Subject: Carousel fraction collector for our catalogue

We sell chromatography equipment to teaching and research labs. Our customers run a column for hours and need the liquid caught in a row of test tubes, unattended. Please design a carousel fraction collector. We expect to sell 2,500 a year at a middle price, so cost matters, but it must last for years.

It holds 95 tubes, 10 to 18 mm across and 50 to 180 mm long, up to 5 kg when full. It collects by time or by volume. A change of tube takes 1.5 s at most, and an output lets an outside valve hold the flow meanwhile. Liquid from before the first tube and after the last must drain away at the right-hand side. The rack comes off without tools.

Bench space is short: 450 mm wide, 400 mm deep and 450 mm high, in every working position, not counting the mains plug. One person carries it between benches, so keep it under 5 kg empty. A finger caught among the tubes should feel no more than 30 N.

It works in cold rooms at 4 °C as well as in the lab, and gets salty buffers, dilute acid and alcohol spilled on it. Safety is to IEC 61010-1. It runs on 115 or 230 V through an IEC 60320 C14 inlet and draws no more than 15 W. Our pumps and detectors connect by a 15-pole D-sub and by 5.08 mm terminals. The column's tubing is 1.8 mm, in M6 fittings. Short instructions must stay with the instrument.

We have lathes, mills, sheet-metal equipment, 3D printers and an assembly room. Outside firms do moulding, casting, forging, extrusion, stamping, springs, rubber, circuit boards and finishing for us.

The designer's answer:

**What the brief comes down to**

The worst load on the turning part is 5 kg of tubes, or half of them all on one side. The tallest and shortest tubes set the height range. The finger limit of 30 N has to hold at the innermost tubes, where a given torque pushes hardest. People will also carry the instrument by whatever stands up from it.

**Ninety-five tubes in one spiral**

An 18 mm tube needs a hole of 18.4 mm, and I set the holes 20.6 mm apart. A single ring would be 95 × 20.6 / π = 623 mm across, too wide for the bench. Several closed rings fit, but then something must step the outlet from ring to ring: a second motor, its driver and its wiring on a moving arm.

One spiral of four turns, at radii from 119 to 43 mm, fits a bowl 285 mm across. Its row of tubes can lead the arm inward, so the arm needs no motor. A coil spring leans the arm's paddle on the tube being filled. After the last tube the arm swings on to a cup in the bowl's centre, which is the drain.

**Turning the bowl**

A motor on the bowl's axis would stand where the drain must run. A toothed rim would pass on the motor's stall torque: 0.2 N m × 23.3 = 4.7 N m, or 108 N at the inner tubes.

I use a 12 mm rubber roller against the bowl's wall, pressed with 8 N. The ratio is 140 / 6 = 23.3.

- Need: starting 5 kg of tubes and 0.8 kg of bowl, at an effective radius of 96 mm, to 0.54 rad/s in 0.13 s takes 0.22 N m. Bearings add roughly 0.2. That is about 18 mN m at the roller.
- Motor: a 12 V gearmotor rated at 60 mN m and 120 rpm.
- Slip: at an estimated 40 mN m the roller gives 6.7 N at the wall, or 6.7 × 140 / 43 = 22 N at the middle of the inner tubes and 6.7 × 140 / 34 = 28 N at their inner sides. Pressed with 9 N, it would give 31 N there.

The roller and motor hang on a steel plate that swings under the deck. Its pivot lies 32 mm along the tangent from the roller's axis, so friction turns the plate with only 6.7 × 6 = 40 N mm, against the spring's 8 × 32 = 256. The roller can't wedge itself in.

**A bowl that lifts off and still drains**

The bowl runs on a fixed acetal spindle and rests on a PTFE washer. Half a rack, 2.5 kg centred about 59 mm off the axis, tips it with 1.4 N m. The two journals are some 55 mm apart, so each takes about 26 N.

The spindle is hollow. The cup drips into its funnel, and a hose of 7 mm bore leads out through a trough in the deck.

**Stopping under the outlet**

A roller that may slip can't count position, so the tubes themselves must give it. The paddle is a see-saw: an arriving tube rocks it back, then forward as it passes the pivot. A steel pin on the paddle breaks and clears an optical beam, and the motor stops.

The paddle rocks only 7°, and the pin meets the beam at 4.1°. A red selector on the arm shifts the paddle about 2.4 mm, which centres the drops in thin or thick tubes.

Each tube sits in a vee, pressed there by a stainless leaf. The arm's spring gives 37 to 65 N mm. After friction of about 10 N mm, that is 0.16 to 0.32 N at 173 mm.

A 10 mm tube 180 mm long takes those 0.32 N at 112 mm above the guide, which is 36 N mm. A leaf 0.18 mm thick would hold it with an estimated 28, enough only for tubes up to about 155 mm long. At 0.20 mm it is 28 × (0.20 / 0.18)³ = 38. An 18 mm tube bends this leaf, 14 mm wide, with at most 112 N mm, or 112 / (14 × 0.20² / 6) = 1,200 N/mm², so its strip is rolled to a strength of at least 1,500. A full rack pulls each of the guide's four hooks with up to 21 N. That is 21 × 1.3 / (2 × 2.7² / 6) = 11 N/mm², and polypropylene yields at about 30. Creep over days has yet to be worked out.

**Height and swing**

A 50 mm tube stands on a removable support and tops out 174 mm above the bench. A 180 mm tube stands on the bowl's floor and reaches 278.5 mm. The bracket therefore slides 105 mm on a plain round post and is clamped by one knob. Turning the loose bracket also aims the arm's inner stop at the cup.

The arm's hub slides on the post over 42 mm. Lifted by its head, 173 mm out, it locks once friction exceeds 42 / (2 × 173) = 0.12. Lifted 29 mm out, it slides up to 0.7. So there is a ribbed grip beside the hub.

Carried by the post, an empty instrument of 4.5 kg bends it with 44 N × 168 mm = 7.4 N m. That is 44 MPa in its 12 mm spigot, or some 130 at the sharp shoulder; 6061-T6 yields at about 240. Preload and the cast socket are still to be calculated.

**How the pieces are made at 2,500 a year**

- The cover needs a post socket, a spindle seat, a hose trough and ten bosses in exact places. Die-casting gives them in one piece, with 2.5 mm walls and draft. A folded cover would need each of them added.
- Rack and bowl are moulded in polypropylene, which stands buffers, dilute acid and alcohol. Bracket and knob are glass-filled polyamide, and the arm is ABS.
- Tray, panels and carrier are laser-cut, since their volume doesn't pay for press tools. The leaves, 237,500 a year, are stamped.
- Shafts, bushes, post and tubing fitting are turned.
- The card rails are sawn from an extrusion, with a rebate on each side so that one section serves left and right.

Gearmotor, transformer, inlet, switch, sockets, hose and fasteners are bought.

**Wiring and spills**

Mains stays on the right-hand side: inlet, switch and a 20 VA transformer. Every mains tag wears an insulated push-on, and ties hold the wires so that a loose one stays put. The inlet's earth wire has its own stud, and a second stud bonds cover and rear panel.

A coiled lead runs from a rear socket through the bracket to the arm and follows its height. A clip on the bracket takes the coil's pull. A kerb 2 mm high surrounds the roller's slot, foam seals the key panel's top edge, and the spindle's screw holes are blind.

**Assembly and service**

1. Fit the transformer, boards, panels and rails to the tray, and wire them. Slide in the instruction card and put in its two stop screws from below.
2. Hang the drive under the cover. Fit hose, spindle and post.
3. Stand the cover beside the tray, join the motor and earth wires, lower it and put in four screws from below.
4. Slip skirt, rubber sleeve and cap on the roller shaft, under one screw. For service, these three come off, the cover is lifted from the tray and the pivot screw and spring are undone; the drive then comes down through the slot.
5. Put the rack in the bowl, draw the roller back and seat the bowl. Slide on the assembled arm.

**Check against the brief**

- 95 tubes: met in number. Reliable indexing is to be tested; the margin in the paddle's rock is small, above all with 18 mm tubes.
- Tube sizes: to be tested at one corner. By calculation the leaf holds a 10 mm tube 180 mm long with 38 N mm, against the 36 that tip it. Without friction in the arm, 65 / 173 × 112 = 42 would tip it, so the arm's spring must be weaker. Such tubes are to be tried, and so is a rack full of 18 mm tubes left for days, for its pull on the guide's hooks.
- 5 kg rack: to be tested. The bowl's foot should sink 0.6 mm, and twice that overnight, in a gap of 3.7 mm.
- Tube change: met. The inner tubes need 27.7° at 31°/s, about 1.0 s with starting and stopping, of the 1.5 s allowed.
- Time or volume, and valve output: to be tested with the control software; the main board has the connectors, but its circuit isn't in the model yet. With no drop counter, volume needs the pump's signal.
- Drain at the right: met after the last tube. Before the first tube this is undecided, as the arm must be moved by hand from the cup to the first tube: the buyer is to be asked, or a valve must divert that liquid. The hose ends 65 mm above the bench, so the waste vessel must be low or stand below bench level.
- Rack off without tools: met. The roller is drawn back by hand.
- Space: width and height met against 450 mm each, depth not shown. About 380 mm wide with the arm right out, 325 deep with the coiled lead, 385 high over the raised knob and some 395 over the tubing. With the instruction card drawn out to be read, the depth is 373 mm. Drawn out by 120 mm, the card would make it 443 and miss the 400, so two screw heads under the tray stop it at 50. The depth is to be measured with the D-sub's cable plugged in. With the card out, 400 − 328 = 72 mm are left for it; if that is short, it needs a side-outlet plug.
- Mass: met, about 4.5 kg against a limit of 5 (base 3.3, bowl 0.8, post 0.15, arm and bracket 0.25).
- Finger force: to be measured. By calculation it is 22 N at the middle of the inner tubes, and 28 N at their inner sides. It depends on the rubber's friction, so it is to be measured, as is the grip on a wet bowl. Above 30 N, the carrier's spring must be weaker. The roller slips at 40 mN m, against the 18 it needs.
- 4 °C: to be tested, above all for condensation. The bowl's bore shrinks by under 0.1 mm of its 0.4 mm play.
- Spills: to be tested. The acrylic window and the ABS arm are the parts most at risk from alcohol, and the acetal spindle, which carries the waste, from acid. If they fail, they need other plastics, polypropylene for the spindle. The bare aluminium post needs anodising against salt.
- IEC 61010-1: to be tested. There is no emergency stop beyond the mains switch, and the 4.5 mm gap between rear panel and deck needs the test probe; if that reaches a live part, the panel must be taller.
- 15 W: to be measured. The motor takes 3 W and the logic 1 W; valve and transformer losses come on top. The 15 V supply's 1 A alone is 15 W, so the valve output must be limited.
- Supply and connections: met, with a C14 inlet that has a voltage selector, 15-pole D-sub, 5.08 mm terminals and M6 port.
- Instructions: met. The card has its rails under the base, and the same two screws keep it from being pulled right out and lost. Its text is ten lines at most, printed on the 50 mm that can be drawn out.
- Years of use: to be tested. The rubber sleeve wears, and one screw frees it.
- Price: not costed.

design.py (build123d, millimetres) builds the pieces and their assembly, and ends with product, the parts list, where each made piece names the folder of its shop programs. Its other words: bodies: what moves as one, the first standing still; joins: how the copies of a body hold; joints: a tree, each at 0 in the pose drawn; after: joints that move first; holds_by: the pair that keeps a setting, or hand, or load; lifts_off: kept on by its weight, or free to be pulled out; stops: copies that meet at the end of a range; couples: gears, screws, belts and cables; followers: pushed along until they touch; springs: their two ends; cables: drawn only; order: each copy with the way it comes from, and how far; show: about six seconds of the product at work; comes_out: pulls right out; pushed: stays until it is moved on; in_place: wound, tied or threaded where it sits; carries: the load of its use; yearly: how many are made in a year; spec: the ratings, loads, sizes and flows of such a product; turn: leaves its place by turning; aside: pushed off its place meanwhile; drives: what moves each axis; tools: tool points with their payload. Part 1 of 4:

FILE: design.py
"""Carousel fraction collector: a friction-driven bowl of 95 tubes under an arm that follows them."""

import functools
import math

from build123d import *


UP = (Align.CENTER, Align.CENTER, Align.MIN)
DOWN = (Align.CENTER, Align.CENTER, Align.MAX)
CUT, FLIP = Mode.SUBTRACT, Rot(180, 0, 0)


def sin(degrees):
    return math.sin(math.radians(degrees))


def cos(degrees):
    return math.cos(math.radians(degrees))


def tan(degrees):
    return math.tan(math.radians(degrees))


def polar(radius, degrees):
    return radius * cos(degrees), radius * sin(degrees)


def spot(place, x=0, y=0, z=0):
    """Where a point of a placed piece lies."""
    return tuple((place * Pos(x, y, z)).position)


def way(place, x=0, y=0, z=0):
    """Where a direction of a placed piece points."""
    return tuple(Vector(spot(place, x, y, z)) - place.position)


# ---- Cover
FRONT, REAR, HALF_WIDTH = -160, 141, 141
RIM_Z, DECK_Z = 3, 79
FRONT_SLOPE, COVER_DRAFT, COVER_EDGE = 16, 1.5, 2
COVER_WALL, BOSS_DRAFT = 2.5, 3
UNDER_DECK = DECK_Z - COVER_WALL
RECESS_Y, RECESS_TOP, RECESS_DRAFT = (-100, 63), 66, 1.6
TROUGH_R, TROUGH_DRAFT, TROUGH_EDGE = 6, 8, 1.5
POST_XY, POST_BOSS_D, POST_BOSS_Z = (120, -118), 19, 81
SOCKET_D, SOCKET_DEPTH, POST_WASHER = 12, 30, 3
PILOT_D, PILOT_HEIGHT = 43, 3  # locates the spindle
SLOT_WIDTH, SLOT_OVERRUN, KERB = 14.4, 0.8, (2, 2)  # the kerb stands higher than a puddle, and keeps spills out of the slot

# ---- Tray, rails and card
SHEET, BEND_R = 1.21, 1.21  # 18 gauge steel
TRAY_Z, TRAY_X, TRAY_HALF, TRAY_FLANGE = 6, (-155.5, 136), 135, 10
TRAY_FLANGE_X = (-138, 130)
TRAY_TOP, TRAY_CHAMFER = TRAY_Z + SHEET, 0.3  # on the edges that a hand meets
SCREW_Y, PILLAR_X, PILLAR_LENGTH = 125.5, (-112, 78), 60
PILLARS, PILLAR_TOP = [(x, side * SCREW_Y) for x in PILLAR_X for side in (-1, 1)], TRAY_TOP + PILLAR_LENGTH
PANEL_SCREW_X = -146.7
REAR_SCREWS = [(111.5, -90), (111.5, 8)]
VENTS, VENT_SIZE = [(x, y) for x in range(20, 91, 10) for y in (-15, 45)], (3, 34)
RAIL_X, RAIL_WIDTH, RAIL_HEIGHT, RAIL_REBATE = (-153, 133), 17, 3, (3, 1.4)
FOOT_X, FOOT_D, FOOT_HEIGHT = (-132, 98), 12, 3
CARD, CARD_LENGTH, CARD_EAR = 1, 150, (5, 4)  # stiff enough to span the rails clear of the bench
CARD_TRAVEL, CARD_STOPS, CARD_SLOT, PAN_HEAD_D = 50, [(-70, -110), (-70, 110)], 6.4, 5.58  # two M3 screw heads under the tray run in the card's slots, and keep it on its rails
CLINCH_HOLE, M3_CLEAR, M4_CLEAR = 4.2, 3.4, 4.5

# ---- Key panel, in its own plane: x to the right, y up the slope, z toward the user
FRONT_INSIDE, PANEL_PLAY = FRONT + COVER_WALL / cos(FRONT_SLOPE), 0.2  # the panel stands behind the front wall, which frames it
PANEL = Plane(origin=(FRONT_INSIDE + PANEL_PLAY, 0, RIM_Z), x_dir=(0, -1, 0), z_dir=(-cos(FRONT_SLOPE), 0, sin(FRONT_SLOPE))).location
OPENING_HALF, OPENING_TOP, OPENING_BEVEL, OVERLAY = 130, 74.6, 30, 0.25
PANEL_HALF, PANEL_TOP, PANEL_FLANGE = 132.5, 75.6, 10.5
GASKET, GASKET_WIDTH, GROOVE_TOP = 3, 3.2, 77.5  # a groove in the deck catches the panel's top edge, which squeezes the foam in it by a third
GROOVE_X = [FRONT_INSIDE + (OPENING_TOP - RIM_Z) * tan(FRONT_SLOPE) + x for x in (0, GASKET_WIDTH + 0.2)]
GROOVE_RIB, GROOVE_RIB_Z, GROOVE_LEAD_IN = 2.8, 72.5, 1.5  # its back wall leads in a panel that leans by a degree or two
PANEL_HEEL = (TRAY_TOP - RIM_Z + OVERLAY * sin(FRONT_SLOPE)) / cos(FRONT_SLOPE) + (BEND_R + SHEET) / tan(45 - FRONT_SLOPE / 2)
FIELDS_X, FIELD_Y = [(-114, -60.6), (-58.6, 123)], (17.5, 63.5)
KEY_SIZE, KEY_PITCH, KEY_Y, KEY_PROUD = (18, 17.6), 20, 41, 0.5
NUMBER_KEYS_X, NUMBER_COLUMNS, COMMAND_KEYS_X = 31, 6, (-46, 110)
WINDOW_X, WINDOW_SIZE, WINDOW = -87.5, (42, 25), 1.5
PANEL_STANDOFF, BOARD = 10, 1.6
PANEL_BOARD_Z = -OVERLAY - PANEL_STANDOFF
PANEL_BOARD_X, PANEL_BOARD_Y = (-114, 121.5), (9.5, 71.5)
PANEL_SCREWS = [(x, y) for x in (-100, -40, 10, 60, 110) for y in (13.4, 67.6)]
FRAME_FACE, MAT_BASE, MAT_SQUEEZE, KEY_WALL, SWITCH_HEIGHT = 3, 1.5, 0.2, 1.5, 5
FRAME_WALL, FRAME_COVE = 1.9, 1  # the walls behind the key frame, and the radius at their roots
PANEL_HEADER_XY = (-62, 41)

# ---- Rear panel: places are (y, z)
REAR_X, REAR_TOP, REAR_FLANGE = 120, 72, 11.5
REAR_Y = (RECESS_Y[0] - 4, RECESS_Y[1] + 4)
INLET_AT, INLET_CUTOUT = (-56, 35.2), (27, 45)  # IEC 60320 C14 block
SWITCH_AT, SWITCH_CUTOUT = (-86.5, 52), (19.2, 12.9)
ARM_SOCKET_AT, ARM_SOCKET_CUTOUT = (-86.5, 28.5), (18, 18)
REMOTE_Y, REMOTE_RISE, REMOTE_SCREWS, REMOTE_CUTOUT = -17, 6.3, 33.3, (28.8, 11.4)  # D-sub DA-15, mounted from behind
TERMINAL_Y, TERMINAL_POLES, TERMINAL_PITCH, TERMINAL_HEIGHT = 37.5, 9, 5.08, 8.6
TERMINAL_WIDTH = TERMINAL_POLES * TERMINAL_PITCH + 2

# ---- Main board and supply
MAIN_STANDOFF = 8
MAIN_Z = TRAY_Z + MAIN_STANDOFF
MAIN_TOP = MAIN_Z + BOARD
MAIN_X, MAIN_Y = (10, 118), (-38, 68)
MAIN_SCREWS = [(15, -33), (15, 63), (97, -33), (97, 63)]
SUPPLY_XY, MOTOR_PLUG_XY, ARM_PLUG_XY, RIBBON_XY = (27, -32), (70, 62), (78, -32), (18, 22)
REMOTE_LOCK_X = REAR_X - SHEET - 9.5
TRANSFORMER_XY, TRANSFORMER_FEET = (-10, -82), 72
FLAT_TAG, RECEPTACLE = 6.5, 19  # the length of a 4.8 mm tag, and of the sleeved push-on that covers it
CABLE_CLIP_XY, CLIP_REACH, CLIP_RISE, CLIP_LEAVES = (38, -62), 7.5, 2.8, 2.4  # it holds the arm's cable down, away from the mains wires
EARTH_XY, BOND_XY, COVER_EARTH_XY, REAR_EARTH_AT, TAG, LOCK_WASHER = (86, -108), (72, -56), (70, -30), (0, 52), 0.8, 0.5
TRANSFORMER_STUDS = [(TRANSFORMER_XY[0], TRANSFORMER_XY[1] + side * TRANSFORMER_FEET / 2) for side in (-1, 1)]

# ---- Bowl and rack
BOWL_Z, BOWL_HEIGHT, BOWL_FOOT_R, BOWL_DRAFT = 88, 78, 139.5, 1.7
BAND_R, BAND_HEIGHT = 142.5, 5
BOWL_WALL, FLOOR_Z = 2.5, 8
FLOOR_RIBS, FLOOR_RINGS, FLOOR_RIB, FLOOR_RIB_Z = 24, (33, 42, 55, 75), 1.8, 0.3  # under a full rack the foot sinks 0.6, and twice that overnight
TRACK_HEIGHT, TRACK_DRAFT = 18, 0.6  # the roller's track stands nearly upright, so that the rubber bears all along it
TRACK_R = BOWL_FOOT_R + TRACK_HEIGHT * tan(BOWL_DRAFT)
FOOT_CHAMFER = (1.7, 3)  # pushes the roller aside if it isn't drawn back as the bowl goes on
CUP_R, CUP_TOP, THROAT_R, FUNNEL_DEPTH = 25, 76, 13, 10
HUB_WALL, HUB_DRAFT, THROAT_LENGTH = 2.2, 1, 8
LIP_D, LIP = 25, 1.5  # the throat's drip lip, which is left when the gate is drilled out
HOOK_ANGLE, HOOK_R, HOOK_WIDTH, HOOK_LAND = 87.5, 135.5, 2, 0.6  # four hooks hold the guide down, with up to 21 N each in a full rack; a thumb bends the wall out to free it
HOOK_ANGLES = [HOOK_ANGLE + a for a in range(0, 360, 90)]
NUB_ANGLES, NUB_TOP = (HOOK_ANGLE, HOOK_ANGLE + 175), 75.5
NUB_ROOT, SEAT_ROOTS = 2.6, (2, 1.5)  # ribs at the floor; thin, so that the roller's track doesn't sink
GUIDE_TOP, PLATE, GUIDE_R, GUIDE_BORE = 75, 3, 137.5, 52
HOLDER_TOP, SUPPORT_TOP, SUPPORT_R, SUPPORT_BORE = 42, 36, 129, 64
HOOK_NOTCH_Z, HOOK_NOTCH_R = (HOLDER_TOP - 0.5, GUIDE_TOP + 0.3), GUIDE_R + 0.3  # each hook is the top of a rib, which is notched for the guide
GUIDE_SEAT_R, HOLDER_SEAT_R, HOLDER_KEY_R = 28, (30.5, 130), 134  # the holder's seats are at the hub and at the wall
HOLDER_BORE_R = GUIDE_SEAT_R + 0.7
SEAT_ANGLES = [HOOK_ANGLE + a for a in (0, 35, 90, 135, 180, 225, 270, 315)]  # one is out of step and keys the holder
TUBES, HOLE_D, HOLE_PITCH = 95, 18.4, 20.6  # for tubes of 10 to 18 mm
VEE_ANGLE, VEE_R = 100, 4
FIRST_HOLE, OUTER_TURN, TURN_PITCH, RAMP_START, RAMP_ANGLE = 138, 119, 25.3, 50, 110
# A leaf holds a tube of 10, 13 or 18 mm upright with 38, 67 or 112 N mm; the paddle tips it with up to 0.32 N, 31 to 111 mm above the guide
LEAF, TAB_WIDTH, TAB_PITCH = 0.2, 4, 10  # strip of at least 1500 N/mm2; the tabs lie in the slits beside each hole
LEAF_X = 9.9  # which leaves room for the rib behind them
LEAF_WIDTH, HEM_R = TAB_PITCH + TAB_WIDTH, 3.5 * LEAF
BARB, BARB_Z = 0.35, (-1, -2.1, -2.3)  # height; where it starts, peaks and ends
LEAF_LEGS = [(1.1, -180, HEM_R), (4.6, -18, 1), (8.5, -32, 1), (16, 75, 1), (1.5, 0, 0)]  # straight, bend, radius
LEAF_START = LEAF_X - 0.02 + LEAF / 2, -HEM_R - LEAF - LEAF_LEGS[0][0]
SLIT, SLIT_LEAD_IN = (2 * (HEM_R + LEAF) - 0.04, TAB_WIDTH + 0.3), (0.35, 0.6)
GUIDE_RIB, GUIDE_RIB_DEPTH, GUIDE_RING_R = 1.5, 9, 29.5
RIB_TAIL = 5.5  # the spiral rib runs on past the last leaf to a spoke, which ends there and so clears the last hole
RIB_GAP, RIB_GAP_BEFORE, RIB_GAP_AFTER = 3.5, 37, 84  # the rib is open before and after these tubes' leaves, where a vee of the next turn would thin it to a skin
GUIDE_SKIRT, GUIDE_SKIRT_DEPTH = 2, GUIDE_TOP - PLATE - HOLDER_TOP  # it stands on the holder, and keeps the rim flat within 0.7 from hook to hook

# ---- Spindle and drain
SPINDLE_FLANGE_D, SPINDLE_FLANGE, SPINDLE_WALL, SPINDLE_BORE = 68, 2.5, 2.2, (5.2, 6.2)  # the bore at its foot and at the funnel
HOSE_SPIGOT_Z, HOSE_SPIGOT_D = (20, 34), (7.9, 8.5)  # for hose of 7 mm bore
SPINDLE_SCREWS = [polar(29.5, a) for a in (90, 210, 330)]
THRUST_WASHER, JOURNAL_PLAY = 1, 0.2
THRUST_Z = BOWL_Z + CUP_TOP - FUNNEL_DEPTH - THROAT_LENGTH - THRUST_WASHER
HOSE_D, HOSE_BORE, HOSE_Z, HOSE_FALL, HOSE_BEND, HOSE_END = 11, 7, 73.3, 0.7, 25, 196
HOSE = Pos(0, 0, HOSE_Z) * Rot(90 + HOSE_FALL, 0, 0)

# ---- Roller drive; the carrier's x points away from the bowl
ROLLER_D, ROLLER_TOP, ROLLER_ANGLE, SKIRT_D, SKIRT_HEIGHT, CAP_HEIGHT = 12, 107, 45, 23, 3.5, 2.5
SKIRT_Z = DECK_Z + KERB[1] + 0.5  # to clear the kerb
ROLLER_R = TRACK_R + ROLLER_D / 2 - 0.25  # the spring sinks the rubber so far into the track
CARRIER, CARRIER_Z, PIVOT_ARM, RETRACT = 4.76, 58, 32, 15
DRIVE = Pos(*polar(ROLLER_R, ROLLER_ANGLE), CARRIER_Z) * Rot(0, 0, ROLLER_ANGLE)
SHOULDER_D, SHOULDER = 6, 25
BUSH_D, BUSH_BODY_D, BUSH_LENGTH, BUSH_SEAT, BUSH_PRESS = 8, 10, 24.7, CARRIER + 0.3, 0.03
BUSH_BORE = SHOULDER_D + BUSH_PRESS  # pressing closes it by as much
PIVOT_BOSS_Z = CARRIER_Z + BUSH_SEAT + SHOULDER - BUSH_LENGTH
# The gearmotor has the sizes of the JGB37-520: its shaft stands 7 off centre, and four of its six M3 holes are used
GEARBOX, MOTOR_CAN, MOTOR_TAIL, MOTOR_BOSS, MOTOR_SHAFT = (37, 24), (33, 22.7), (10, 2.5), (12, 6), (6, 21)  # diameter and length
MOTOR_X, MOTOR_FLAT, MOTOR_FLAT_LENGTH, MOTOR_PITCH_D = -7, 2.5, 12, 31
MOTOR_HOLES = [tuple(Vector(MOTOR_X, 0) + Vector(polar(MOTOR_PITCH_D / 2, a)))[:2] for a in range(90, 450, 60)]
MOTOR_SCREWS = MOTOR_HOLES[:4]
# The roller's bush pilots the motor's boss, houses the shaft's hub, and bears the shaft at its upper end
HOUSING_SEAT_D, HOUSING_D, HOUSING_TOP, HOUSING_ROOM, NECK_D, NECK_TOP, ROLLER_JOURNAL_D = 15, 16.5, 17, 15.5, 13, 22.3, 10
SHAFT_Z, SHAFT_HUB_D, SHAFT_HUB, SHAFT_TIP_D, SET_SCREW_Z = CARRIER_Z + MOTOR_BOSS[1] + 0.5, 11, 8, 5, 5
ANCHOR_X, ANCHOR_GROOVE, ANCHOR_NECK = -24, 4, 3
CARRIER_SPRING = 7, 0.9, 58  # outside, wire, and fitted length inside the hooks, which pass round the anchors' necks; 8 N on the bowl
ANCHOR_BOSS_Z = CARRIER_Z + CARRIER + 2 * ANCHOR_GROOVE
PIVOT_XY = spot(DRIVE, 0, -PIVOT_ARM)[:2]
ANCHOR_XY = spot(DRIVE, ANCHOR_X - CARRIER_SPRING[2] + ANCHOR_NECK)[:2]

# ---- Post, bracket and knob; the bracket's x points to its spine
POST_D, POST_TOP, POST_BORE = 14.287, 377, 14.5  # 9/16 in bright bar
BRACKET_Z, BRACKET_ANGLE, BRACKET_WIDTH, BRACKET_HEIGHT = 177, -6, 27, 89.5
LOWER_LUG, LOWER_TIP, UPPER_LUG, TONGUE_TIP, TONGUE_HEIGHT = 7.5, -21, 12, -31, 9
LUG_NOTCH_X, LUG_NOTCH_Z, LUG_NOTCH = (-10, 8), 4.5, 0.8  # shallow, to clear the parked arm
SPINE_X, SPINE_WALL, HEEL_R = (15.5, 28), 3, 11
TONGUE_SLOTS, TONGUE_SLOT, TONGUE_ROOT, TONGUE_RIM = [-13 - 4.8 * k for k in range(4)], (3, 21), -10, 0.8
CLAMP_X, CLAMP_BOSS_D, CLAMP_BOSS_Y = 13, 11.6, -21
CLAMP_SLIT, CLAMP_SLIT_DEPTH, NUT_SEAT_Y = 1.6, 28, 8.6
CLAMP_Z = BRACKET_HEIGHT - UPPER_LUG / 2
LEAD_HOLE, LEAD_HOLE_SIZE = (-6.5, 40), (6, 9.5)  # the lead's small plug passes it
LEAD_CLIP_AT, CLIP_BOSS_D = (22.8, 3.2, 24), 6.4  # a clip behind the spine takes the coil's pull off the arm
MANDREL_X, MANDREL_HALF, MANDREL_HEIGHT = 7.4, 6, 3.5  # a piece of collar under the upper lug keeps the spring's top turn centred
BRACKET = Pos(*POST_XY, BRACKET_Z) * Rot(0, 0, BRACKET_ANGLE)
KNOB_D, KNOB_LOBES, KNOB_HUB_D, KNOB_HUB, KNOB_RIM, KNOB_CAP_D, KNOB_DOME = 39.5, 8, 16, 9, 6.5, 32.5, 3.6
SCALLOP_D, SCALLOP_DEPTH, CAP_RING = 18, 1.6, 1.5
KNOB_FLOOR, KNOB_WEB, BOLT_HEAD = 4.5, 2.5, 3.5
CAP_FLAT = 0.6  # leaves room for the cap's gate
KNOB = BRACKET * Pos(CLAMP_X, CLAMP_BOSS_Y - 1, CLAMP_Z) * Rot(90, 0, 0)
HEIGHT_TRAVEL = 105  # for tubes 50 to 180 long

# ---- Arm; its origin lies on the post's axis, level with its underside
ARM_Z, ARM_ANGLE, ARM_HEIGHT, ARM_DRAFT, BARREL_R = 187, 135, 38, 0.7, 13
ARM_CORNERS = [(106, -11.8), (195.5, -49), (208, -22.5), (188.5, -6), (113, 11.8)]
ARM_WALL, ARM_ROOF, ARM_COVER = 2.2, 2.5, 2
ARM_TIP_R, ARM_TIP_INSIDE_R = 3.5, 4  # the inside is set in from a rounder tip, which the cove can follow
ARM_COVE, ARM_ROOT_R = ARM_WALL / 2, 0.7  # radii under the roof: at the walls, and at ribs and bosses
COLLAR_D, COLLAR_HEIGHT, TAIL_R, TAIL_HEIGHT = 20, 3, 15, 4
HUB_BORE, ARM_BUSH_LENGTH, ARM_BUSH_FLANGE_D, ARM_BUSH_FLANGE = 16.5, 8, 19, 1
EAR_Y = 11  # where the tail's ear meets the spine: the inner stop of the lifted arm
SWING, PARK, PARK_DROP, LIFT = 80, (70, 75), 2, 18
PEG_R, PEG_D, PEG_TIP_D, PEG_TIP, PEG_SHANK_D, PEG_SHANK, PEG_BOSS_D = 15, 6, 3.6, 3, 5, 20, 8.4
LEAD_X, LEAD_D = 38, 3.2
COVER_SCREW_X, COVER_BOSS_Z = 26, 24
GRIP_X, GRIP_RIB = (26.5, 29, 31.5), (1.2, 18, 0.6)  # the arm is lifted by a finger on these ribs, with the thumb on the bracket's tongue
ARM = Pos(*POST_XY, ARM_Z) * Rot(0, 0, ARM_ANGLE)
ARM_SPRING_R, ARM_WIRE, ARM_SPRING_TURNS, ARM_SPRING_LEG, ARM_SPRING_BEND = 11.3, 1, 4.46, 2.5, 1.8
ARM_SPRING_START = -22  # where its lower leg enters the arm

# ---- Sensor head; its origin lies on the pillar at the arm's bend, x along the paddle
# The paddle is a see-saw. A tube that comes in rocks it back, and rocks it forward again as it passes the pivot, and the bowl stops with it under the outlet
HEAD = Pos(123.7, -7, 0) * Rot(0, 0, -15)
ARM_PILLARS, ARM_PILLAR_D, ARM_PILLAR_Z = [(0, 0), (75, 4.5)], 6, (3, 33)
OUTLET_XY, SELECTOR_XY = (50.5, -5.7), (61, 7.5)
BLADE_X, BLADE_DROP, BLADE_TAPER, PADDLE = (38.3, 60.9), 17, 4, 2.6  # at its lower edge, and tapered, to clear the next tube
BLADE_RELIEF = [(6, 2.1), (4, 1.8)]  # length and depth: its ends lead the tubes in and clear their neighbours
BLADE_MARK_D, BLADE_MARK_INSET = 2.6, 3.5
PIVOT_LEAD = 0.8  # the pivot stands ahead of the outlet, so that the paddle has rocked before the next thick tube meets its root, and the tube runs on to the outlet
ROCKER_XY, ROCK, TRIP = (OUTLET_XY[0] - PIVOT_LEAD, 2.6), (0, 7), 4.1  # on the blade's back; degrees at the stops, and where the flag meets the beam
ROCKER_PIN, KNUCKLE_D, KNUCKLE_Z = (2.5, 16), 5.4, (0, 16.5)
TAIL_Z, FLAG_X, FLAG_PIN, FLAG_Z, FLAG_BLOCK, FLAG_BLOCK_TOP = (8, 13), 15, (3, 12), 9.5, 6, 15  # the flag is a steel pin, which no infrared passes
FLAG_XY = FLAG_X, ROCKER_XY[1] - FLAG_BLOCK / 2
LEVER, LEVER_NOSE_D, LEVER_END, LEVER_HUB_D = 3.42, 5.8, 67.5, 11
LEVER_Z = ARM_PILLAR_Z[0], ARM_PILLAR_Z[0] + LEVER
CAM_D, CRANK_D, CRANK_PLAY, THROW, JOURNAL_D, JOURNAL_Z, SELECTOR_SPIGOT_D, SPIGOT_FLAT = 10, 3, 0.6, 2.25, 8, 27, 4, 1.5
SEAL_MOUTH_D, SEAL_LEAD_IN = 8.9, 15  # the journal's mouth is wider than the O-ring, and leads it in at this angle (ISO 3601-2)
CRANK_ANGLE, SELECTOR_TURN = 200, 90  # as set for tubes of 10 to 14; a quarter turn clockwise for 15 to 18
CRANK_XY, CRANK_END_XY = (tuple(Vector(SELECTOR_XY) + Vector(polar(THROW, a)))[:2] for a in (CRANK_ANGLE, CRANK_ANGLE - SELECTOR_TURN))
LEVER_SWING = round(math.degrees((CRANK_END_XY[1] - CRANK_XY[1] + 0.1) / CRANK_END_XY[0]), 1)
SELECTOR_D, SELECTOR_WING, SELECTOR_POINT, SELECTOR_HEIGHT, SELECTOR_FOOT, SELECTOR_BLEND = 16, 7.4, 4, 9.5, 1.4, 4
PIP_D, PIP_R, PIP_GROOVE = 2.4, 6.4, 1.3  # a pip under the knob runs in a groove of the roof, whose ends are the two settings
MARK_R, MARKS_D = 10.7, (2, 3.6)  # a small and a large dot, at which the knob points
HOLDER_D, HOLDER_HEAD, HOLDER_BODY_D, HOLDER_NOSE_D, HOLDER_BOSS_Z, PORT_Z = 9, 6, 8, 6, 24, 18.5  # M6 port
NUT_D, NUT_HEAD, NUT_NECK_D, NUT_NECK, TUBING_D = 9.5, 8, 7, 4.5, 1.8
SENSOR_X, SENSOR_Y, SENSOR_Z, SENSOR_SCREWS = (7, 42), (-8.5, 12), 28.6, [(11.5, -5), (38, -5)]
BEAM_Y, SENSOR_PLUG_XY = round(FLAG_XY[1] + FLAG_PIN[0] / 2 + (ROCKER_XY[0] - FLAG_X) * sin(TRIP), 1), (33, 5)


# ---------------------------------------------------------------- sketches that several pieces use

def half_section(points, cove=0):
    """The section of a round piece, from (radius, z) corners; cove rounds the inside ones."""
    with BuildSketch(Plane.XZ) as section:
        outline = Polygon(*points, align=None).face()
        if cove:
            ring = [Vector(p) for p in points]
            sides = [(at, (before - at).normalized(), (after - at).normalized()) for before, at, after in zip(ring[-1:] + ring, ring, ring[1:] + ring)]
            inside = [at for at, a, b in sides if a.get_angle(b) < 140 and not outline.is_inside(at + (a + b) * 0.1)]
            fillet([section.vertices().sort_by_distance(at)[0] for at in inside], cove)
    return section.sketch


def panel(xs, ys, radius=0, plane=Plane.XY):
    """A rectangle between two x and two y."""
    with BuildSketch(plane) as sketch:
        with Locations((sum(xs) / 2, sum(ys) / 2)):
            size = abs(xs[1] - xs[0]), abs(ys[1] - ys[0])
            RectangleRounded(*size, radius) if radius else Rectangle(*size)
    return sketch.sketch


def disc(at, diameter, z=0):
    with BuildSketch(Plane.XY.offset(z)) as sketch:
        with Locations(at):
            Circle(diameter / 2)
    return sketch.sketch


def grown(span, by):
    return span[0] - by, span[1] + by


def about(middle, size):
    return middle - size / 2, middle + size / 2


def folded(plane, start, heading, thickness, legs):
    """Bent sheet seen on its edge. Each leg is a straight, then a bend to the left of that inside radius."""
    sides, here = ([], []), Vector(start)
    for length, bend, radius in legs:
        ahead, left = Vector(polar(1, heading)), Vector(polar(1, heading + 90))
        end = here + ahead * length
        centre = end + left * math.copysign(radius + thickness / 2, bend)
        for edges, across in zip(sides, (left * thickness / 2, left * -thickness / 2)):
            edges.append(Edge.make_line(here + across, end + across))
            if bend:
                edges.append(Edge.make_three_point_arc(*(centre + (end + across - centre).rotate(Axis.Z, bend * k / 2) for k in range(3))))
        here, heading = centre + (end - centre).rotate(Axis.Z, bend), heading + bend
    ends = [Edge.make_line(sides[0][k] @ t, sides[1][k] @ t) for k, t in ((0, 0), (-1, 1))]
    return plane * Face(Wire(sides[0] + sides[1] + ends))


# ---------------------------------------------------------------- base

def cover_body(inset, bottom):
    """The cover's outer shape, or the room that lies so far inside it."""
    def level(z):
        lean = (z - RIM_Z) * tan(COVER_DRAFT) + inset
        front = FRONT + (z - RIM_Z) * tan(FRONT_SLOPE) + inset / cos(FRONT_SLOPE)
        return panel((front, REAR - lean), (lean - HALF_WIDTH, HALF_WIDTH - lean), plane=Plane.XY.offset(z))

    with BuildPart() as body:
        loft([level(bottom), level(DECK_Z - inset)], ruled=True)
        fillet(body.edges() - body.faces().sort_by(Axis.Z)[0].edges(), COVER_EDGE)
    return body.part


def trough(wall):
    """The hose's trough, round at its inner end, grown by that wall."""
    radius, rise = TROUGH_R + wall, 12
    with BuildPart() as body:
        with BuildSketch(Plane.XZ) as half:
            with BuildLine():
                bed = CenterArc((0, 0), radius, -90, 90 - TROUGH_DRAFT)
                Polyline(bed @ 1, (radius / cos(TROUGH_DRAFT) + rise * tan(TROUGH_DRAFT), rise), (0, rise), bed @ 0)
            make_face()
        revolve(revolution_arc=180)
        extrude(half.sketch + mirror(half.sketch, Plane.YZ, mode=Mode.PRIVATE), HOSE_END, dir=(0, -1, 0))
    return Pos(0, 0, HOSE_Z + TROUGH_R - HOSE_D / 2) * Rot(HOSE_FALL, 0, 0) * body.part


def recess_span(z):
    return grown(RECESS_Y, (UNDER_DECK - z) * tan(RECESS_DRAFT))


def roller_slot(rim=0):
    """The slot in the deck: the roller's bush meets its outer end when the carrier is drawn right back."""
    drawn_back = Vector(PIVOT_ARM * sin(RETRACT), PIVOT_ARM * (cos(RETRACT) - 1))
    along = drawn_back.normalized()
    ends = along * -SLOT_OVERRUN, drawn_back - along * (SLOT_WIDTH - NECK_D) / 2
    with BuildSketch(Plane(DRIVE).offset(DECK_Z - CARRIER_Z)) as slot:
        SlotCenterPoint((ends[0] + ends[1]) / 2, ends[1], SLOT_WIDTH + 2 * rim)
    return slot.sketch


# Bosses under the deck: place, diameter, lower end, thread, and the depth that is drilled.
COVER_BOSSES = [(at, 8, PILLAR_TOP, 4, 9) for at in PILLARS + [COVER_EARTH_XY]] + [(PIVOT_XY, 9, PIVOT_BOSS_Z, 5, 12.5), (ANCHOR_XY, 6, ANCHOR_BOSS_Z, 3, 6.4)]
SPINDLE_BOSS_Z, SPINDLE_HOLE_DEPTH = 69, 7.5  # blind, so that nothing drips on the board
TAP_DRILL = {3: 2.5, 4: 3.3, 5: 4.2, 6: 5}
PITCH = {3: 0.5, 4: 0.7, 5: 0.8, 6: 1}


@functools.cache
def cover_casting():
    socket_z = POST_BOSS_Z - SOCKET_DEPTH
    with BuildPart() as room:
        add(cover_body(COVER_WALL, RIM_Z - 1))
        add(trough(COVER_WALL), mode=CUT)
        for y, side in zip(RECESS_Y, (-1, 1)):  # cheeks of the rear recess
            extrude(panel((REAR_X + 0.2, REAR + 5), (y, y + side * 6.2), plane=Plane.XY.offset(UNDER_DECK)), -(UNDER_DECK - RIM_Z + 1), taper=RECESS_DRAFT, mode=CUT)
        face, back = GROOVE_X[1], GROOVE_X[1] + GROOVE_RIB
        extrude(half_section([(face - 0.2, DECK_Z), (face, GROOVE_RIB_Z + GROOVE_LEAD_IN), (face + GROOVE_LEAD_IN, GROOVE_RIB_Z), (back - 0.3, GROOVE_RIB_Z), (back, DECK_Z)]), HALF_WIDTH, both=True, mode=CUT)
        for at, diameter, z in [b[:3] for b in COVER_BOSSES] + [(at, 6.5, SPINDLE_BOSS_Z) for at in SPINDLE_SCREWS] + [(POST_XY, POST_BOSS_D - 1, socket_z)]:
            extrude(disc(at, diameter, z), DECK_Z - z, taper=-BOSS_DRAFT / 2, mode=CUT)
        ceiling = max(room.faces().filter_by(Plane.XY).filter_by_position(Axis.Z, UNDER_DECK - 0.1, DECK_Z), key=lambda face: face.area)
        fillet(ceiling.edges().filter_by(GeomType.BSPLINE, reverse=True), 1)
        for angle in (0, -90):  # two ribs tie the post's socket to the walls
            extrude(Pos(*POST_XY, socket_z + 4) * Rot(0, 0, angle) * panel((0, 25), about(0, 1.8)), SOCKET_DEPTH, taper=-BOSS_DRAFT / 2, mode=CUT)
    with BuildPart() as hollow:  # under the pilot
        extrude(disc((0, 0), PILOT_D - 2 * COVER_WALL, UNDER_DECK), COVER_WALL - 0.2, taper=10)
        add(trough(COVER_WALL + 1.2), mode=CUT)
    with BuildPart() as opening:  # for the key panel; the lip above it is bevelled
        extrude(panel((FRONT - 10, GROOVE_X[0] + 1), grown((0, 0), OPENING_HALF), plane=Plane.XY.offset(DECK_Z)), -DECK_Z, taper=-0.6)
        split(bisect_by=Plane((GROOVE_X[0], 0, OPENING_TOP), z_dir=(sin(OPENING_BEVEL), 0, cos(OPENING_BEVEL))), keep=Keep.BOTTOM)
    with BuildPart() as cover:
        add(cover_body(0, RIM_Z))
        uncut = cover.part
        add(trough(0), mode=CUT)
        fillet(new_edges(uncut, trough(0), combined=cover.part), TROUGH_EDGE)
        add(room.part, mode=CUT)
        with BuildSketch(Plane.XZ) as collar:  # the post's boss blends into the deck
            with BuildLine():
                rise = POST_BOSS_Z - DECK_Z
                blend = RadiusArc((POST_BOSS_D / 2 + 1.5, DECK_Z), (POST_BOSS_D / 2 - 1, POST_BOSS_Z), 1.4 * rise)
                Polyline(blend @ 1, (0, POST_BOSS_Z), (0, DECK_Z), blend @ 0)
            make_face()
        add(Pos(*POST_XY) * revolve(mode=Mode.PRIVATE))
        revolve(half_section([(0, DECK_Z - 2), (PILOT_D / 2 + 2, DECK_Z - 2), (PILOT_D / 2 + 2, DECK_Z), (PILOT_D / 2, DECK_Z), (PILOT_D / 2 - 0.2, DECK_Z + PILOT_HEIGHT), (0, DECK_Z + PILOT_HEIGHT)], 0.6))
        add([trough(0), hollow.part, opening.part], mode=CUT)
        extrude(panel(GROOVE_X, grown((0, 0), PANEL_HALF + 0.4), plane=Plane.XY.offset(GROOVE_TOP)), GROOVE_RIB_Z - GROOVE_TOP, taper=-COVER_DRAFT, mode=CUT)
        extrude(panel((REAR - 8, REAR + 5), recess_span(RECESS_TOP), plane=Plane.XY.offset(RECESS_TOP)), -RECESS_TOP, taper=-RECESS_DRAFT, mode=CUT)
        extrude(roller_slot(KERB[0]), KERB[1], taper=5)
        extrude(roller_slot(), KERB[1], taper=-5, mode=CUT)
        extrude(roller_slot(), -COVER_WALL - 0.5, taper=-5, mode=CUT)
        extrude(disc(POST_XY, SOCKET_D - 0.4, socket_z), SOCKET_DEPTH, taper=1.8, mode=CUT)
        for at, _, z, thread, depth in COVER_BOSSES:
            if thread > 3:  # cored leads for the drills
                extrude(disc(at, TAP_DRILL[thread] - 0.1, z), depth - 1, taper=BOSS_DRAFT, mode=CUT)
    return cover.part


def tapped(thread, depth, spare=2):
    """The section of a blind tapped hole that is entered at z = 0 and runs upward."""
    core, full = TAP_DRILL[thread] / 2, depth - spare * PITCH[thread]
    return half_section([(0, 0), (thread / 2, 0), (thread / 2, full), (core, full), (core, depth), (0, depth + core / tan(59))])


def make_cover():
    with BuildPart() as cover:
        add(cover_casting())
        extrude(disc(POST_XY, SOCKET_D, POST_BOSS_Z), -SOCKET_DEPTH, mode=CUT)
        for at, _, z, thread, depth in COVER_BOSSES:
            revolve(Pos(*at, z) * tapped(thread, depth), Axis((*at, 0), (0, 0, 1)), mode=CUT)
        for at in SPINDLE_SCREWS:
            revolve(Pos(*at, DECK_Z) * FLIP * tapped(3, SPINDLE_HOLE_DEPTH), Axis((*at, 0), (0, 0, 1)), mode=CUT)
    return cover.part


TRAY_HOLES = ([(at, M4_CLEAR) for at in PILLARS] + [((PANEL_SCREW_X, side * SCREW_Y), M3_CLEAR) for side in (-1, 1)] + [(at, M3_CLEAR) for at in REAR_SCREWS]
              + [(at, CLINCH_HOLE) for at in MAIN_SCREWS + [CABLE_CLIP_XY] + CARD_STOPS] + [(at, 4) for at in TRANSFORMER_STUDS + [EARTH_XY, BOND_XY]])


def tray_floor():
    """The tray between its two flanges, with the notch for the rear recess."""
    flat = TRAY_HALF - SHEET - BEND_R
    with BuildSketch() as floor:
        add(panel(TRAY_X, grown((0, 0), flat - 2), 2))
        add(panel(TRAY_FLANGE_X, (-flat, flat)))
        add(panel((REAR_X, REAR + 5), grown(REAR_Y, 1.5), 2), mode=CUT)
        for at, diameter in TRAY_HOLES:
            with Locations(at):
                Circle(diameter / 2, mode=CUT)
        with Locations(*VENTS):
            SlotOverall(VENT_SIZE[1], VENT_SIZE[0], rotation=90, mode=CUT)
    return floor.sketch


# The tray's open edges, under the key panel and in the rear recess: x, the way out, and the span in y.
TRAY_EDGES = [(TRAY_X[0], -1, (-TRAY_HALF, TRAY_HALF)), (REAR_X, 1, RECESS_Y)]


def make_tray():
    with BuildPart() as tray:
        extrude(tray_floor(), SHEET)
        edge = folded(Plane.YZ.offset(TRAY_FLANGE_X[0]), (TRAY_HALF - SHEET - BEND_R - 1, SHEET / 2), 0, SHEET, [(1, 90, BEND_R), (TRAY_FLANGE - SHEET - BEND_R, 0, 0)])
        flange = extrude(edge, TRAY_FLANGE_X[1] - TRAY_FLANGE_X[0], dir=(1, 0, 0))
        mirror(flange, Plane.XZ)
        for x, _, (start, end) in TRAY_EDGES:
            with BuildSketch(Plane.XZ.offset(-start)), Locations((x, 0), (x, SHEET)):
                RegularPolygon(TRAY_CHAMFER, 4)
            extrude(amount=start - end, mode=CUT)
    return tray.part


def rail_section():
    """Corners (y, z) about the line of screws; a rebate at each side lets one rail serve left and right."""
    half, (wide, deep) = RAIL_WIDTH / 2, RAIL_REBATE
    side = [(half, 0), (half, RAIL_HEIGHT - deep), (half - wide, RAIL_HEIGHT - deep), (half - wide, RAIL_HEIGHT)]
    return side + [(-y, z) for y, z in reversed(side)]


RAIL_HOLES = [(PANEL_SCREW_X, M3_CLEAR)] + [(x, M4_CLEAR) for x in PILLAR_X]


def make_card_rail():
    with BuildPart() as rail:
        with BuildSketch(Plane.YZ.offset(RAIL_X[0])):
            Polygon(*rail_section(), align=None)
        extrude(amount=RAIL_X[1] - RAIL_X[0], dir=(1, 0, 0))
        for x, diameter in RAIL_HOLES:
            extrude(disc((x, 0), diameter), RAIL_HEIGHT, mode=CUT)
    return rail.part


def card_outline():
    """The ears at its front meet the rails' ends, and the ends of its slots meet the stop screws."""
    half = SCREW_Y - RAIL_WIDTH / 2 + RAIL_REBATE[0] - 0.5
    with BuildSketch() as card:
        add(panel((-CARD_EAR[0], CARD_LENGTH), (-half, half), 1))
        add(panel((-CARD_EAR[0], 0), grown((-half, half), CARD_EAR[1]), 1))
        for x, y in CARD_STOPS:
            add(panel((x - RAIL_X[0] - CARD_SLOT / 2, x - RAIL_X[0] + CARD_TRAVEL + PAN_HEAD_D / 2), about(y, CARD_SLOT), 1), mode=CUT)
    return card.sketch


def make_instruction_card():
    with BuildPart() as card:
        extrude(card_outline(), CARD)
    return card.part


# ---------------------------------------------------------------- key panel

def panel_face():
    """The flat of the key panel with its two fields."""
    with BuildSketch() as face:
        add(panel((-PANEL_HALF, PANEL_HALF), (PANEL_HEEL, PANEL_TOP)))
        for xs in FIELDS_X:
            add(panel(xs, FIELD_Y, 1.5), mode=CUT)
    return face.sketch


def make_overlay():
    with BuildPart() as overlay:
        extrude(panel_face(), -OVERLAY)
    return overlay.part


def make_panel_plate():
    with BuildPart() as plate:
        extrude(Pos(0, 0, -OVERLAY) * panel_face(), -SHEET)
        foot = folded(Plane.YZ.offset(-PANEL_HALF), (PANEL_HEEL + 1, -OVERLAY - SHEET / 2), 180, SHEET, [(1, 90 + FRONT_SLOPE, BEND_R), (PANEL_FLANGE, 0, 0)])
        extrude(foot, 2 * PANEL_HALF, dir=(1, 0, 0))
        for at in PANEL_SCREWS:
            extrude(disc(at, CLINCH_HOLE), -2 * SHEET, mode=CUT)
        for side in (-1, 1):
            extrude(PANEL.inverse() * disc((PANEL_SCREW_X, side * SCREW_Y), CLINCH_HOLE, TRAY_TOP - 0.1), SHEET + 0.2, mode=CUT)
    return plate.part


def gasket_outline():
    return panel(about(0, GASKET_WIDTH), (-PANEL_HALF, PANEL_HALF))


def make_panel_gasket():
    """A self-adhesive strip in the deck's groove, which keeps spills out from behind the panel."""
    with BuildPart() as gasket:
        extrude(gasket_outline(), GASKET)
    return gasket.part


KEY_GROUPS = [(NUMBER_KEYS_X, NUMBER_COLUMNS)] + [(x, 1) for x in COMMAND_KEYS_X]


def make_key_frame():
    back = PANEL_BOARD_Z + MAT_BASE - MAT_SQUEEZE
    with BuildPart() as frame:
        extrude(panel(grown((FIELDS_X[0][0], FIELDS_X[1][1]), 1.5), grown(FIELD_Y, 1.5), 2, Plane.XY.offset(-OVERLAY - SHEET)), OVERLAY + SHEET - FRAME_FACE, taper=1)
        for xs in FIELDS_X:
            extrude(panel(grown(xs, -0.15), grown(FIELD_Y, -0.15), 1.5, Plane.XY.offset(-OVERLAY - SHEET)), OVERLAY + SHEET, taper=1)
        # Walls press the mats on the board and shade the digits
        walls = [(x, (columns * KEY_PITCH + 3.2, 2 * KEY_PITCH + 3.2), back) for x, columns in KEY_GROUPS] + [(WINDOW_X, [size + 5 for size in WINDOW_SIZE], PANEL_BOARD_Z + 0.2)]
        for x, size, end in walls:
            outside = about(x, size[0]), about(KEY_Y, size[1])
            extrude(panel(*outside, 2.5, Plane.XY.offset(-FRAME_FACE)), end + FRAME_FACE, taper=1)
            extrude(panel(*(grown(span, -FRAME_WALL) for span in outside), FRAME_COVE + 0.3, Plane.XY.offset(-FRAME_FACE)), end + FRAME_FACE, taper=-1, mode=CUT)
        rim = max(frame.faces().filter_by(Plane.XY).filter_by_position(Axis.Z, -FRAME_FACE - 0.1, -FRAME_FACE + 0.1), key=lambda face: face.outer_wire().length).outer_wire()
        fillet(frame.edges().filter_by(Plane.XY).filter_by_position(Axis.Z, -FRAME_FACE - 0.1, -FRAME_FACE + 0.1) - rim.edges(), FRAME_COVE)
        for x, columns in KEY_GROUPS:
            with BuildSketch():
                with Locations((x, KEY_Y)), GridLocations(KEY_PITCH, KEY_PITCH, columns, 2):
                    RectangleRounded(KEY_SIZE[0] + 0.5, KEY_SIZE[1] + 0.5, 1.2)
            extrude(amount=-FRAME_FACE - FRAME_COVE, taper=-1, mode=CUT)
        extrude(panel(about(WINDOW_X, WINDOW_SIZE[0] + 0.3), about(KEY_Y, WINDOW_SIZE[1] + 0.3), 1, Plane.XY.offset(-WINDOW)), WINDOW, taper=-1, mode=CUT)
        extrude(panel(about(WINDOW_X, WINDOW_SIZE[0] - 3), about(KEY_Y, WINDOW_SIZE[1] - 3), 1, Plane.XY.offset(-WINDOW)), WINDOW - FRAME_FACE, taper=-1, mode=CUT)
    return frame.part


def window_outline():
    return panel(about(0, WINDOW_SIZE[0]), about(0, WINDOW_SIZE[1]), 1)


def make_window():
    with BuildPart() as window:
        extrude(window_outline(), WINDOW)
    return window.part


def key_mat(columns):
    """Hollow keys on one sheet; each key's top gives, and its stud presses the switch inside it."""
    top = KEY_PROUD - PANEL_BOARD_Z
    with BuildPart() as mat:
        extrude(panel(about(0, columns * KEY_PITCH + 3), about(0, 2 * KEY_PITCH + 3), 2), MAT_BASE)
        keys = GridLocations(KEY_PITCH, KEY_PITCH, columns, 2).local_locations
        with BuildSketch():
            with Locations(keys):
                RectangleRounded(*KEY_SIZE, 1)
        extrude(amount=top)
        chamfer(mat.edges().group_by(Axis.Z)[-1], 0.3)
        with BuildSketch():
            with Locations(keys):
                RectangleRounded(KEY_SIZE[0] - 2 * KEY_WALL, KEY_SIZE[1] - 2 * KEY_WALL, 1)
        extrude(amount=top - KEY_WALL, mode=CUT)
        with Locations((0, 0, SWITCH_HEIGHT + 0.25)), Locations(keys):
            Cone(1.8, 2.2, top - KEY_WALL - SWITCH_HEIGHT, align=UP)
    return mat.part


def make_number_keys():
    return key_mat(NUMBER_COLUMNS)


def make_command_keys():
    return key_mat(1)


def bare_board(xs, ys, holes, diameter):
    with BuildPart() as board:
        extrude(panel(xs, ys), BOARD)
        with Locations(*holes):
            Hole(diameter / 2)
    return board.part


def make_panel_board():
    return bare_board(PANEL_BOARD_X, PANEL_BOARD_Y, PANEL_SCREWS, 3.2)


def make_main_board():
    with BuildPart() as board:
        add(bare_board(MAIN_X, MAIN_Y, MAIN_SCREWS + [(REMOTE_LOCK_X, y) for y in about(REMOTE_Y, REMOTE_SCREWS)], 3.2))
        with Locations(SUPPLY_XY), GridLocations(3.96, 0, 2, 1):  # pins of a JST VH header
            Hole(0.85)
    return board.part


def make_sensor_board():
    """Its parts hang downward, so its y runs against the head's."""
    return bare_board(SENSOR_X, [-y for y in SENSOR_Y], [(x, -y) for x, y in SENSOR_SCREWS], 2.4)


# ---------------------------------------------------------------- rear panel

REAR_PANEL = Plane.YZ.offset(REAR_X).location
REMOTE_AT = (REMOTE_Y, MAIN_TOP + REMOTE_RISE)
TERMINAL_AT = (TERMINAL_Y, MAIN_TOP + TERMINAL_HEIGHT / 2)
REAR_HEEL = TRAY_TOP + SHEET + BEND_R


def rear_face():
    with BuildSketch() as face:
        add(panel(REAR_Y, (REAR_HEEL, REAR_TOP)))
        for at, size in ((INLET_AT, INLET_CUTOUT), (SWITCH_AT, SWITCH_CUTOUT), (ARM_SOCKET_AT, ARM_SOCKET_CUTOUT), (TERMINAL_AT, (TERMINAL_WIDTH + 1, TERMINAL_HEIGHT + 1))):
            with Locations(at):
                Rectangle(*size, mode=CUT)
        with Locations(REMOTE_AT):
            RectangleRounded(*REMOTE_CUTOUT, 2, mode=CUT)
            SlotCenterToCenter(REMOTE_SCREWS, M3_CLEAR, mode=CUT)
        add(disc(REAR_EARTH_AT, 4), mode=CUT)
    return face.sketch


def make_rear_panel():
    with BuildPart() as plate:
        extrude(rear_face(), -SHEET)
        foot = folded(Plane.YZ.offset(REAR_Y[0]), (REAR_HEEL + 1, -SHEET / 2), 180, SHEET, [(1, 90, BEND_R), (REAR_FLANGE, 0, 0)])
        extrude(foot, REAR_Y[1] - REAR_Y[0], dir=(1, 0, 0))
        for at in REAR_SCREWS:
            extrude(REAR_PANEL.inverse() * disc(at, CLINCH_HOLE, TRAY_TOP - 0.1), SHEET + 0.2, mode=CUT)
    return plate.part


# ---------------------------------------------------------------- bowl and rack

def wall_r(z):
    return BOWL_FOOT_R + z * tan(BOWL_DRAFT)


def hub_r(z):
    return CUP_R + (CUP_TOP - z) * tan(HUB_DRAFT)

def bowl_section():
    top, floor, band = BOWL_HEIGHT, FLOOR_Z + BOWL_WALL, BOWL_HEIGHT - BAND_HEIGHT
    throat, seat, step = CUP_TOP - FUNNEL_DEPTH, CUP_TOP - FUNNEL_DEPTH - THROAT_LENGTH, CUP_TOP - 5
    track = TRACK_R - (TRACK_HEIGHT - FOOT_CHAMFER[1]) * tan(TRACK_DRAFT)
    return [(hub_r(0) - HUB_WALL + 0.5, 0), (hub_r(0) - 0.3, 0), (hub_r(0), FLOOR_Z), (BOWL_FOOT_R - BOWL_WALL, FLOOR_Z), (BOWL_FOOT_R - BOWL_WALL + 0.25, 0),
            (track - FOOT_CHAMFER[0], 0), (track, FOOT_CHAMFER[1]), (TRACK_R, TRACK_HEIGHT), (wall_r(band), band), (BAND_R - 0.1, band), (BAND_R, top - 0.6), (BAND_R - 0.6, top), (wall_r(top) - BOWL_WALL + 0.4, top),
            (wall_r(top - 0.4) - BOWL_WALL, top - 0.4), (wall_r(floor + 1.5) - BOWL_WALL, floor + 1.5), (wall_r(floor) - BOWL_WALL - 1.5, floor),
            (hub_r(floor) + 1.5, floor), (hub_r(floor + 1.5), floor + 1.5), (CUP_R, CUP_TOP), (CUP_R - 1.6, CUP_TOP), (THROAT_R + 0.1, throat), (LIP_D / 2, seat + LIP), (LIP_D / 2, seat),
            (THROAT_R + 2.3, seat), (THROAT_R + 2.4, throat - 0.8), (hub_r(step) - HUB_WALL - 1.3, step), (hub_r(step) - HUB_WALL, step), (hub_r(0.5) - HUB_WALL, 0.5)]


@functools.cache
def bowl_moulding():
    floor = FLOOR_Z + BOWL_WALL

    def rib(radii, angle, top, root):
        lean = (top - floor) * tan(0.5)
        return Rot(0, 0, angle) * panel((radii[0] - lean, radii[1] + lean), about(0, root), plane=Plane.XY.offset(floor)), top - floor

    with BuildPart() as ribs:
        for angle in SEAT_ANGLES:
            if angle not in HOOK_ANGLES:
                extrude(*rib((HOLDER_KEY_R, BAND_R), angle, HOLDER_TOP - 1, SEAT_ROOTS[0]), taper=0.5)
            extrude(*rib((HOLDER_SEAT_R[1], BAND_R), angle, HOLDER_TOP - PLATE, SEAT_ROOTS[1]), taper=0.5)
        for angle in (*NUB_ANGLES, HOOK_ANGLE + 90, HOOK_ANGLE - 90):
            extrude(*rib((CUP_R - 3, GUIDE_SEAT_R), angle, GUIDE_TOP - PLATE, SEAT_ROOTS[0]), taper=0.5)
            extrude(*rib((CUP_R - 3, HOLDER_SEAT_R[0]), angle, HOLDER_TOP - PLATE, SEAT_ROOTS[1]), taper=0.5)
        for angle in NUB_ANGLES:
            extrude(*rib((CUP_R - 3, CUP_R + 1.8), angle, NUB_TOP, NUB_ROOT), taper=0.5)
        for angle in HOOK_ANGLES:
            extrude(*rib((HOOK_R, BAND_R), angle, BOWL_HEIGHT, HOOK_WIDTH + 2 * (BOWL_HEIGHT - floor) * tan(0.5)), taper=0.5)
        revolve(half_section([(hub_r(0) - 1, 0), (wall_r(0) - 1, 0), (wall_r(BOWL_HEIGHT) - 1, BOWL_HEIGHT), (CUP_R - 1, BOWL_HEIGHT)]), mode=Mode.INTERSECT)
        nose, ramp = HOOK_NOTCH_Z[1] + HOOK_LAND, BOWL_HEIGHT - HOOK_NOTCH_Z[1] - HOOK_LAND  # the hooks' lead-in
        revolve(half_section([(HOOK_R - 1, nose - 1), (HOOK_R + ramp + 1, BOWL_HEIGHT + 1), (HOOK_R - 1, BOWL_HEIGHT + 1)]), mode=CUT)
    with BuildPart() as bowl:
        revolve(half_section(bowl_section(), 0.6))
        add(ribs.part)
        with BuildSketch(Plane.XY.offset(FLOOR_Z)):  # spokes under the floor, and rings that keep it from coning
            with PolarLocations((hub_r(0) + BOWL_FOOT_R) / 2 - 1, FLOOR_RIBS):
                Rectangle(BOWL_FOOT_R - hub_r(0) - 1, FLOOR_RIB)
        extrude(amount=FLOOR_RIB_Z - FLOOR_Z, taper=0.6)
        root, tip = FLOOR_RIB / 2, FLOOR_RIB / 2 - (FLOOR_Z - FLOOR_RIB_Z) * tan(0.6)
        for radius in FLOOR_RINGS:
            revolve(half_section([(radius - root, FLOOR_Z), (radius - tip, FLOOR_RIB_Z), (radius + tip, FLOOR_RIB_Z), (radius + root, FLOOR_Z)]))
    return bowl.part


def make_bowl():
    with BuildPart() as bowl:
        add(bowl_moulding())
        revolve(panel((HOOK_R - 1, HOOK_NOTCH_R), HOOK_NOTCH_Z, plane=Plane.XZ), mode=CUT)
    return bowl.part


def spiral_r(angle):
    """Four round turns, each led into the next by a smooth ramp."""
    ramps = [min(max((angle - RAMP_START - 360 * k) / RAMP_ANGLE, 0), 1) for k in (1, 2, 3)]
    return OUTER_TURN - TURN_PITCH * sum((1 - cos(180 * t)) / 2 for t in ramps)


@functools.cache
def tube_places():
    """Each hole's place; its x points outward."""
    angles = [FIRST_HOLE]
    while len(angles) < TUBES:
        last, step = polar(spiral_r(angles[-1]), angles[-1]), 10
        for _ in range(20):
            step *= HOLE_PITCH / math.dist(last, polar(spiral_r(angles[-1] + step), angles[-1] + step))
        angles.append(angles[-1] + step)
    return [Rot(0, 0, a) * Pos(spiral_r(a), 0) for a in angles]


def tube_hole(play=0):
    """A round hole that runs out into a vee, which centres thin tubes."""
    radius = HOLE_D / 2 + play
    x, y = polar(radius, 90 + VEE_ANGLE / 2)
    with BuildSketch() as hole:
        with BuildLine():
            ThreePointArc((x, -y), (radius, 0), (x, y))
            FilletPolyline((x, y), (-radius / sin(VEE_ANGLE / 2), 0), (x, -y), radius=VEE_R + play)
        make_face()
    return hole.sketch.face()


def rack_plate(bore, notches, openings=()):
    """A disc with notches (angle, radii, width) and the same openings at every tube."""
    with BuildSketch() as plate:
        Circle(GUIDE_R)
        Circle(bore / 2, mode=CUT)
        for angle, radii, width in notches:
            add(Rot(0, 0, angle) * panel(radii, about(0, width)), mode=CUT)
    face = plate.sketch.face()
    return Face(face.outer_wire(), face.inner_wires() + [(place * f).outer_wire() for place in tube_places() for f in openings])


def guide_ribs():
    """A spiral rib is the heel of every leaf. Spokes between the holes tie its turns to each other and to a ring"""
    places, heel, lean = tube_places(), LEAF_X + SLIT[0], GUIDE_RIB_DEPTH * tan(0.5)
    section = [(0, 0), (lean, -GUIDE_RIB_DEPTH), (GUIDE_RIB - lean, -GUIDE_RIB_DEPTH), (GUIDE_RIB, 0)]
    ends = about(0, TAB_PITCH + SLIT[1] + 2 * SLIT_LEAD_IN[0] + 0.1)
    corners = [Vector(spot(place, heel, y)) for place in places for y in ends]
    corners[-1] = Vector(spot(places[-1], heel, ends[1] + RIB_TAIL))
    spiral = Wire.make_polygon(corners, close=False)
    first, second = 2 * RIB_GAP_BEFORE - 2, 2 * RIB_GAP_AFTER - 1  # the corners at which it breaks off
    short, late = (corners[k] + (corners[k + side] - corners[k]).normalized() * RIB_GAP for k, side in ((first, -1), (second, 1)))
    stretches = corners[:first] + [short], corners[first:second + 1], [late] + corners[second + 1:]
    spokes = []
    for here, after in zip(places, places[1:]):
        web = (here.position + after.position) / 2
        crossings = [GUIDE_RING_R] + [Vector(at).length for at in spiral.intersect(Edge.make_line((0, 0), web.normalized() * GUIDE_R)).vertices()]
        span = [r + GUIDE_RIB / 2 for r in (max(r for r in crossings if r < web.length), min(r for r in crossings if r > web.length))]
        with BuildPart() as spoke:
            extrude(panel(span, about(0, GUIDE_RIB)), GUIDE_RIB_DEPTH, taper=0.5)
        spokes.append(Rot(0, 0, math.degrees(math.atan2(web.Y, web.X))) * FLIP * spoke.part)
    with BuildPart() as ribs:
        for stretch in stretches:
            start = Plane(stretch[0], x_dir=(stretch[1] - stretch[0]).cross(Vector(0, 0, 1)), z_dir=(0, 0, 1)).location
            sweep(start * half_section(section), Wire.make_polygon(stretch, close=False), transition=Transition.RIGHT)
        revolve(Pos(GUIDE_RING_R, 0) * half_section(section))
        add(spokes)
    return ribs.part


def make_tube_guide():
    notches, lean = [(a, (0, CUP_R + 2.4), 2.2) for a in NUB_ANGLES], GUIDE_SKIRT_DEPTH * tan(0.55)
    (wide, high), half, depth = SLIT_LEAD_IN, SLIT[1] / 2, PLATE + GUIDE_RIB_DEPTH
    with BuildPart() as openings:
        extrude(Pos(0, 0, -GUIDE_RIB_DEPTH) * tube_hole(depth * tan(0.5)), depth, taper=0.5)
        with BuildSketch(Plane.YZ.offset(LEAF_X)), GridLocations(TAB_PITCH, 0, 2, 1):
            Polygon((half + wide, 0), (half, high), (half, PLATE), (-half, PLATE), (-half, high), (-half - wide, 0), align=None)
        extrude(amount=SLIT[0])
    with BuildPart() as guide:
        extrude(rack_plate(GUIDE_BORE, notches), PLATE, dir=(0, 0, 1))
        add(guide_ribs())
        revolve(half_section([(GUIDE_R, 0), (GUIDE_R - lean, 2 - GUIDE_SKIRT_DEPTH), (GUIDE_R - lean - 0.7, -GUIDE_SKIRT_DEPTH), (GUIDE_R - GUIDE_SKIRT + lean, -GUIDE_SKIRT_DEPTH), (GUIDE_R - GUIDE_SKIRT, 0)]))
        with Locations(tube_places()):
            add(openings.part, mode=CUT)
    return guide.part


def make_tube_holder():
    notches = [(a, (HOLDER_KEY_R - 0.9, BAND_R), HOOK_WIDTH + 1.2) for a in SEAT_ANGLES]
    with BuildPart() as holder:
        extrude(rack_plate(2 * HOLDER_BORE_R, notches, [tube_hole()]), PLATE, dir=(0, 0, 1))
    return holder.part


SUPPORT_HEIGHT = SUPPORT_TOP - FLOOR_Z - BOWL_WALL


def support_section():
    """A table for short tubes on three ring feet."""
    under, inner = SUPPORT_HEIGHT - 2.2, SUPPORT_BORE / 2
    middle = (inner + SUPPORT_R) / 2
    return [(inner - 0.4, 0), (inner + 1.2, 0), (inner + 1.9, under), (middle - 0.9, under), (middle - 0.6, 0), (middle + 0.6, 0), (middle + 0.9, under),
            (SUPPORT_R - 2.4, under), (SUPPORT_R - 1.8, 0), (SUPPORT_R, 0), (SUPPORT_R - 0.4, SUPPORT_HEIGHT), (inner, SUPPORT_HEIGHT)]


def make_tube_support():
    with BuildPart() as support:
        revolve(half_section(support_section(), 0.8))
    return support.part


def leaf_notch():
    """Corners (y, z) of the gap between the two tabs, with a barb on each."""
    half = (TAB_PITCH - TAB_WIDTH) / 2
    side = [(half, 1), *zip((half, half - BARB, half), BARB_Z), (half, -PLATE)]
    return side + [(-y, z) for y, z in reversed(side)]
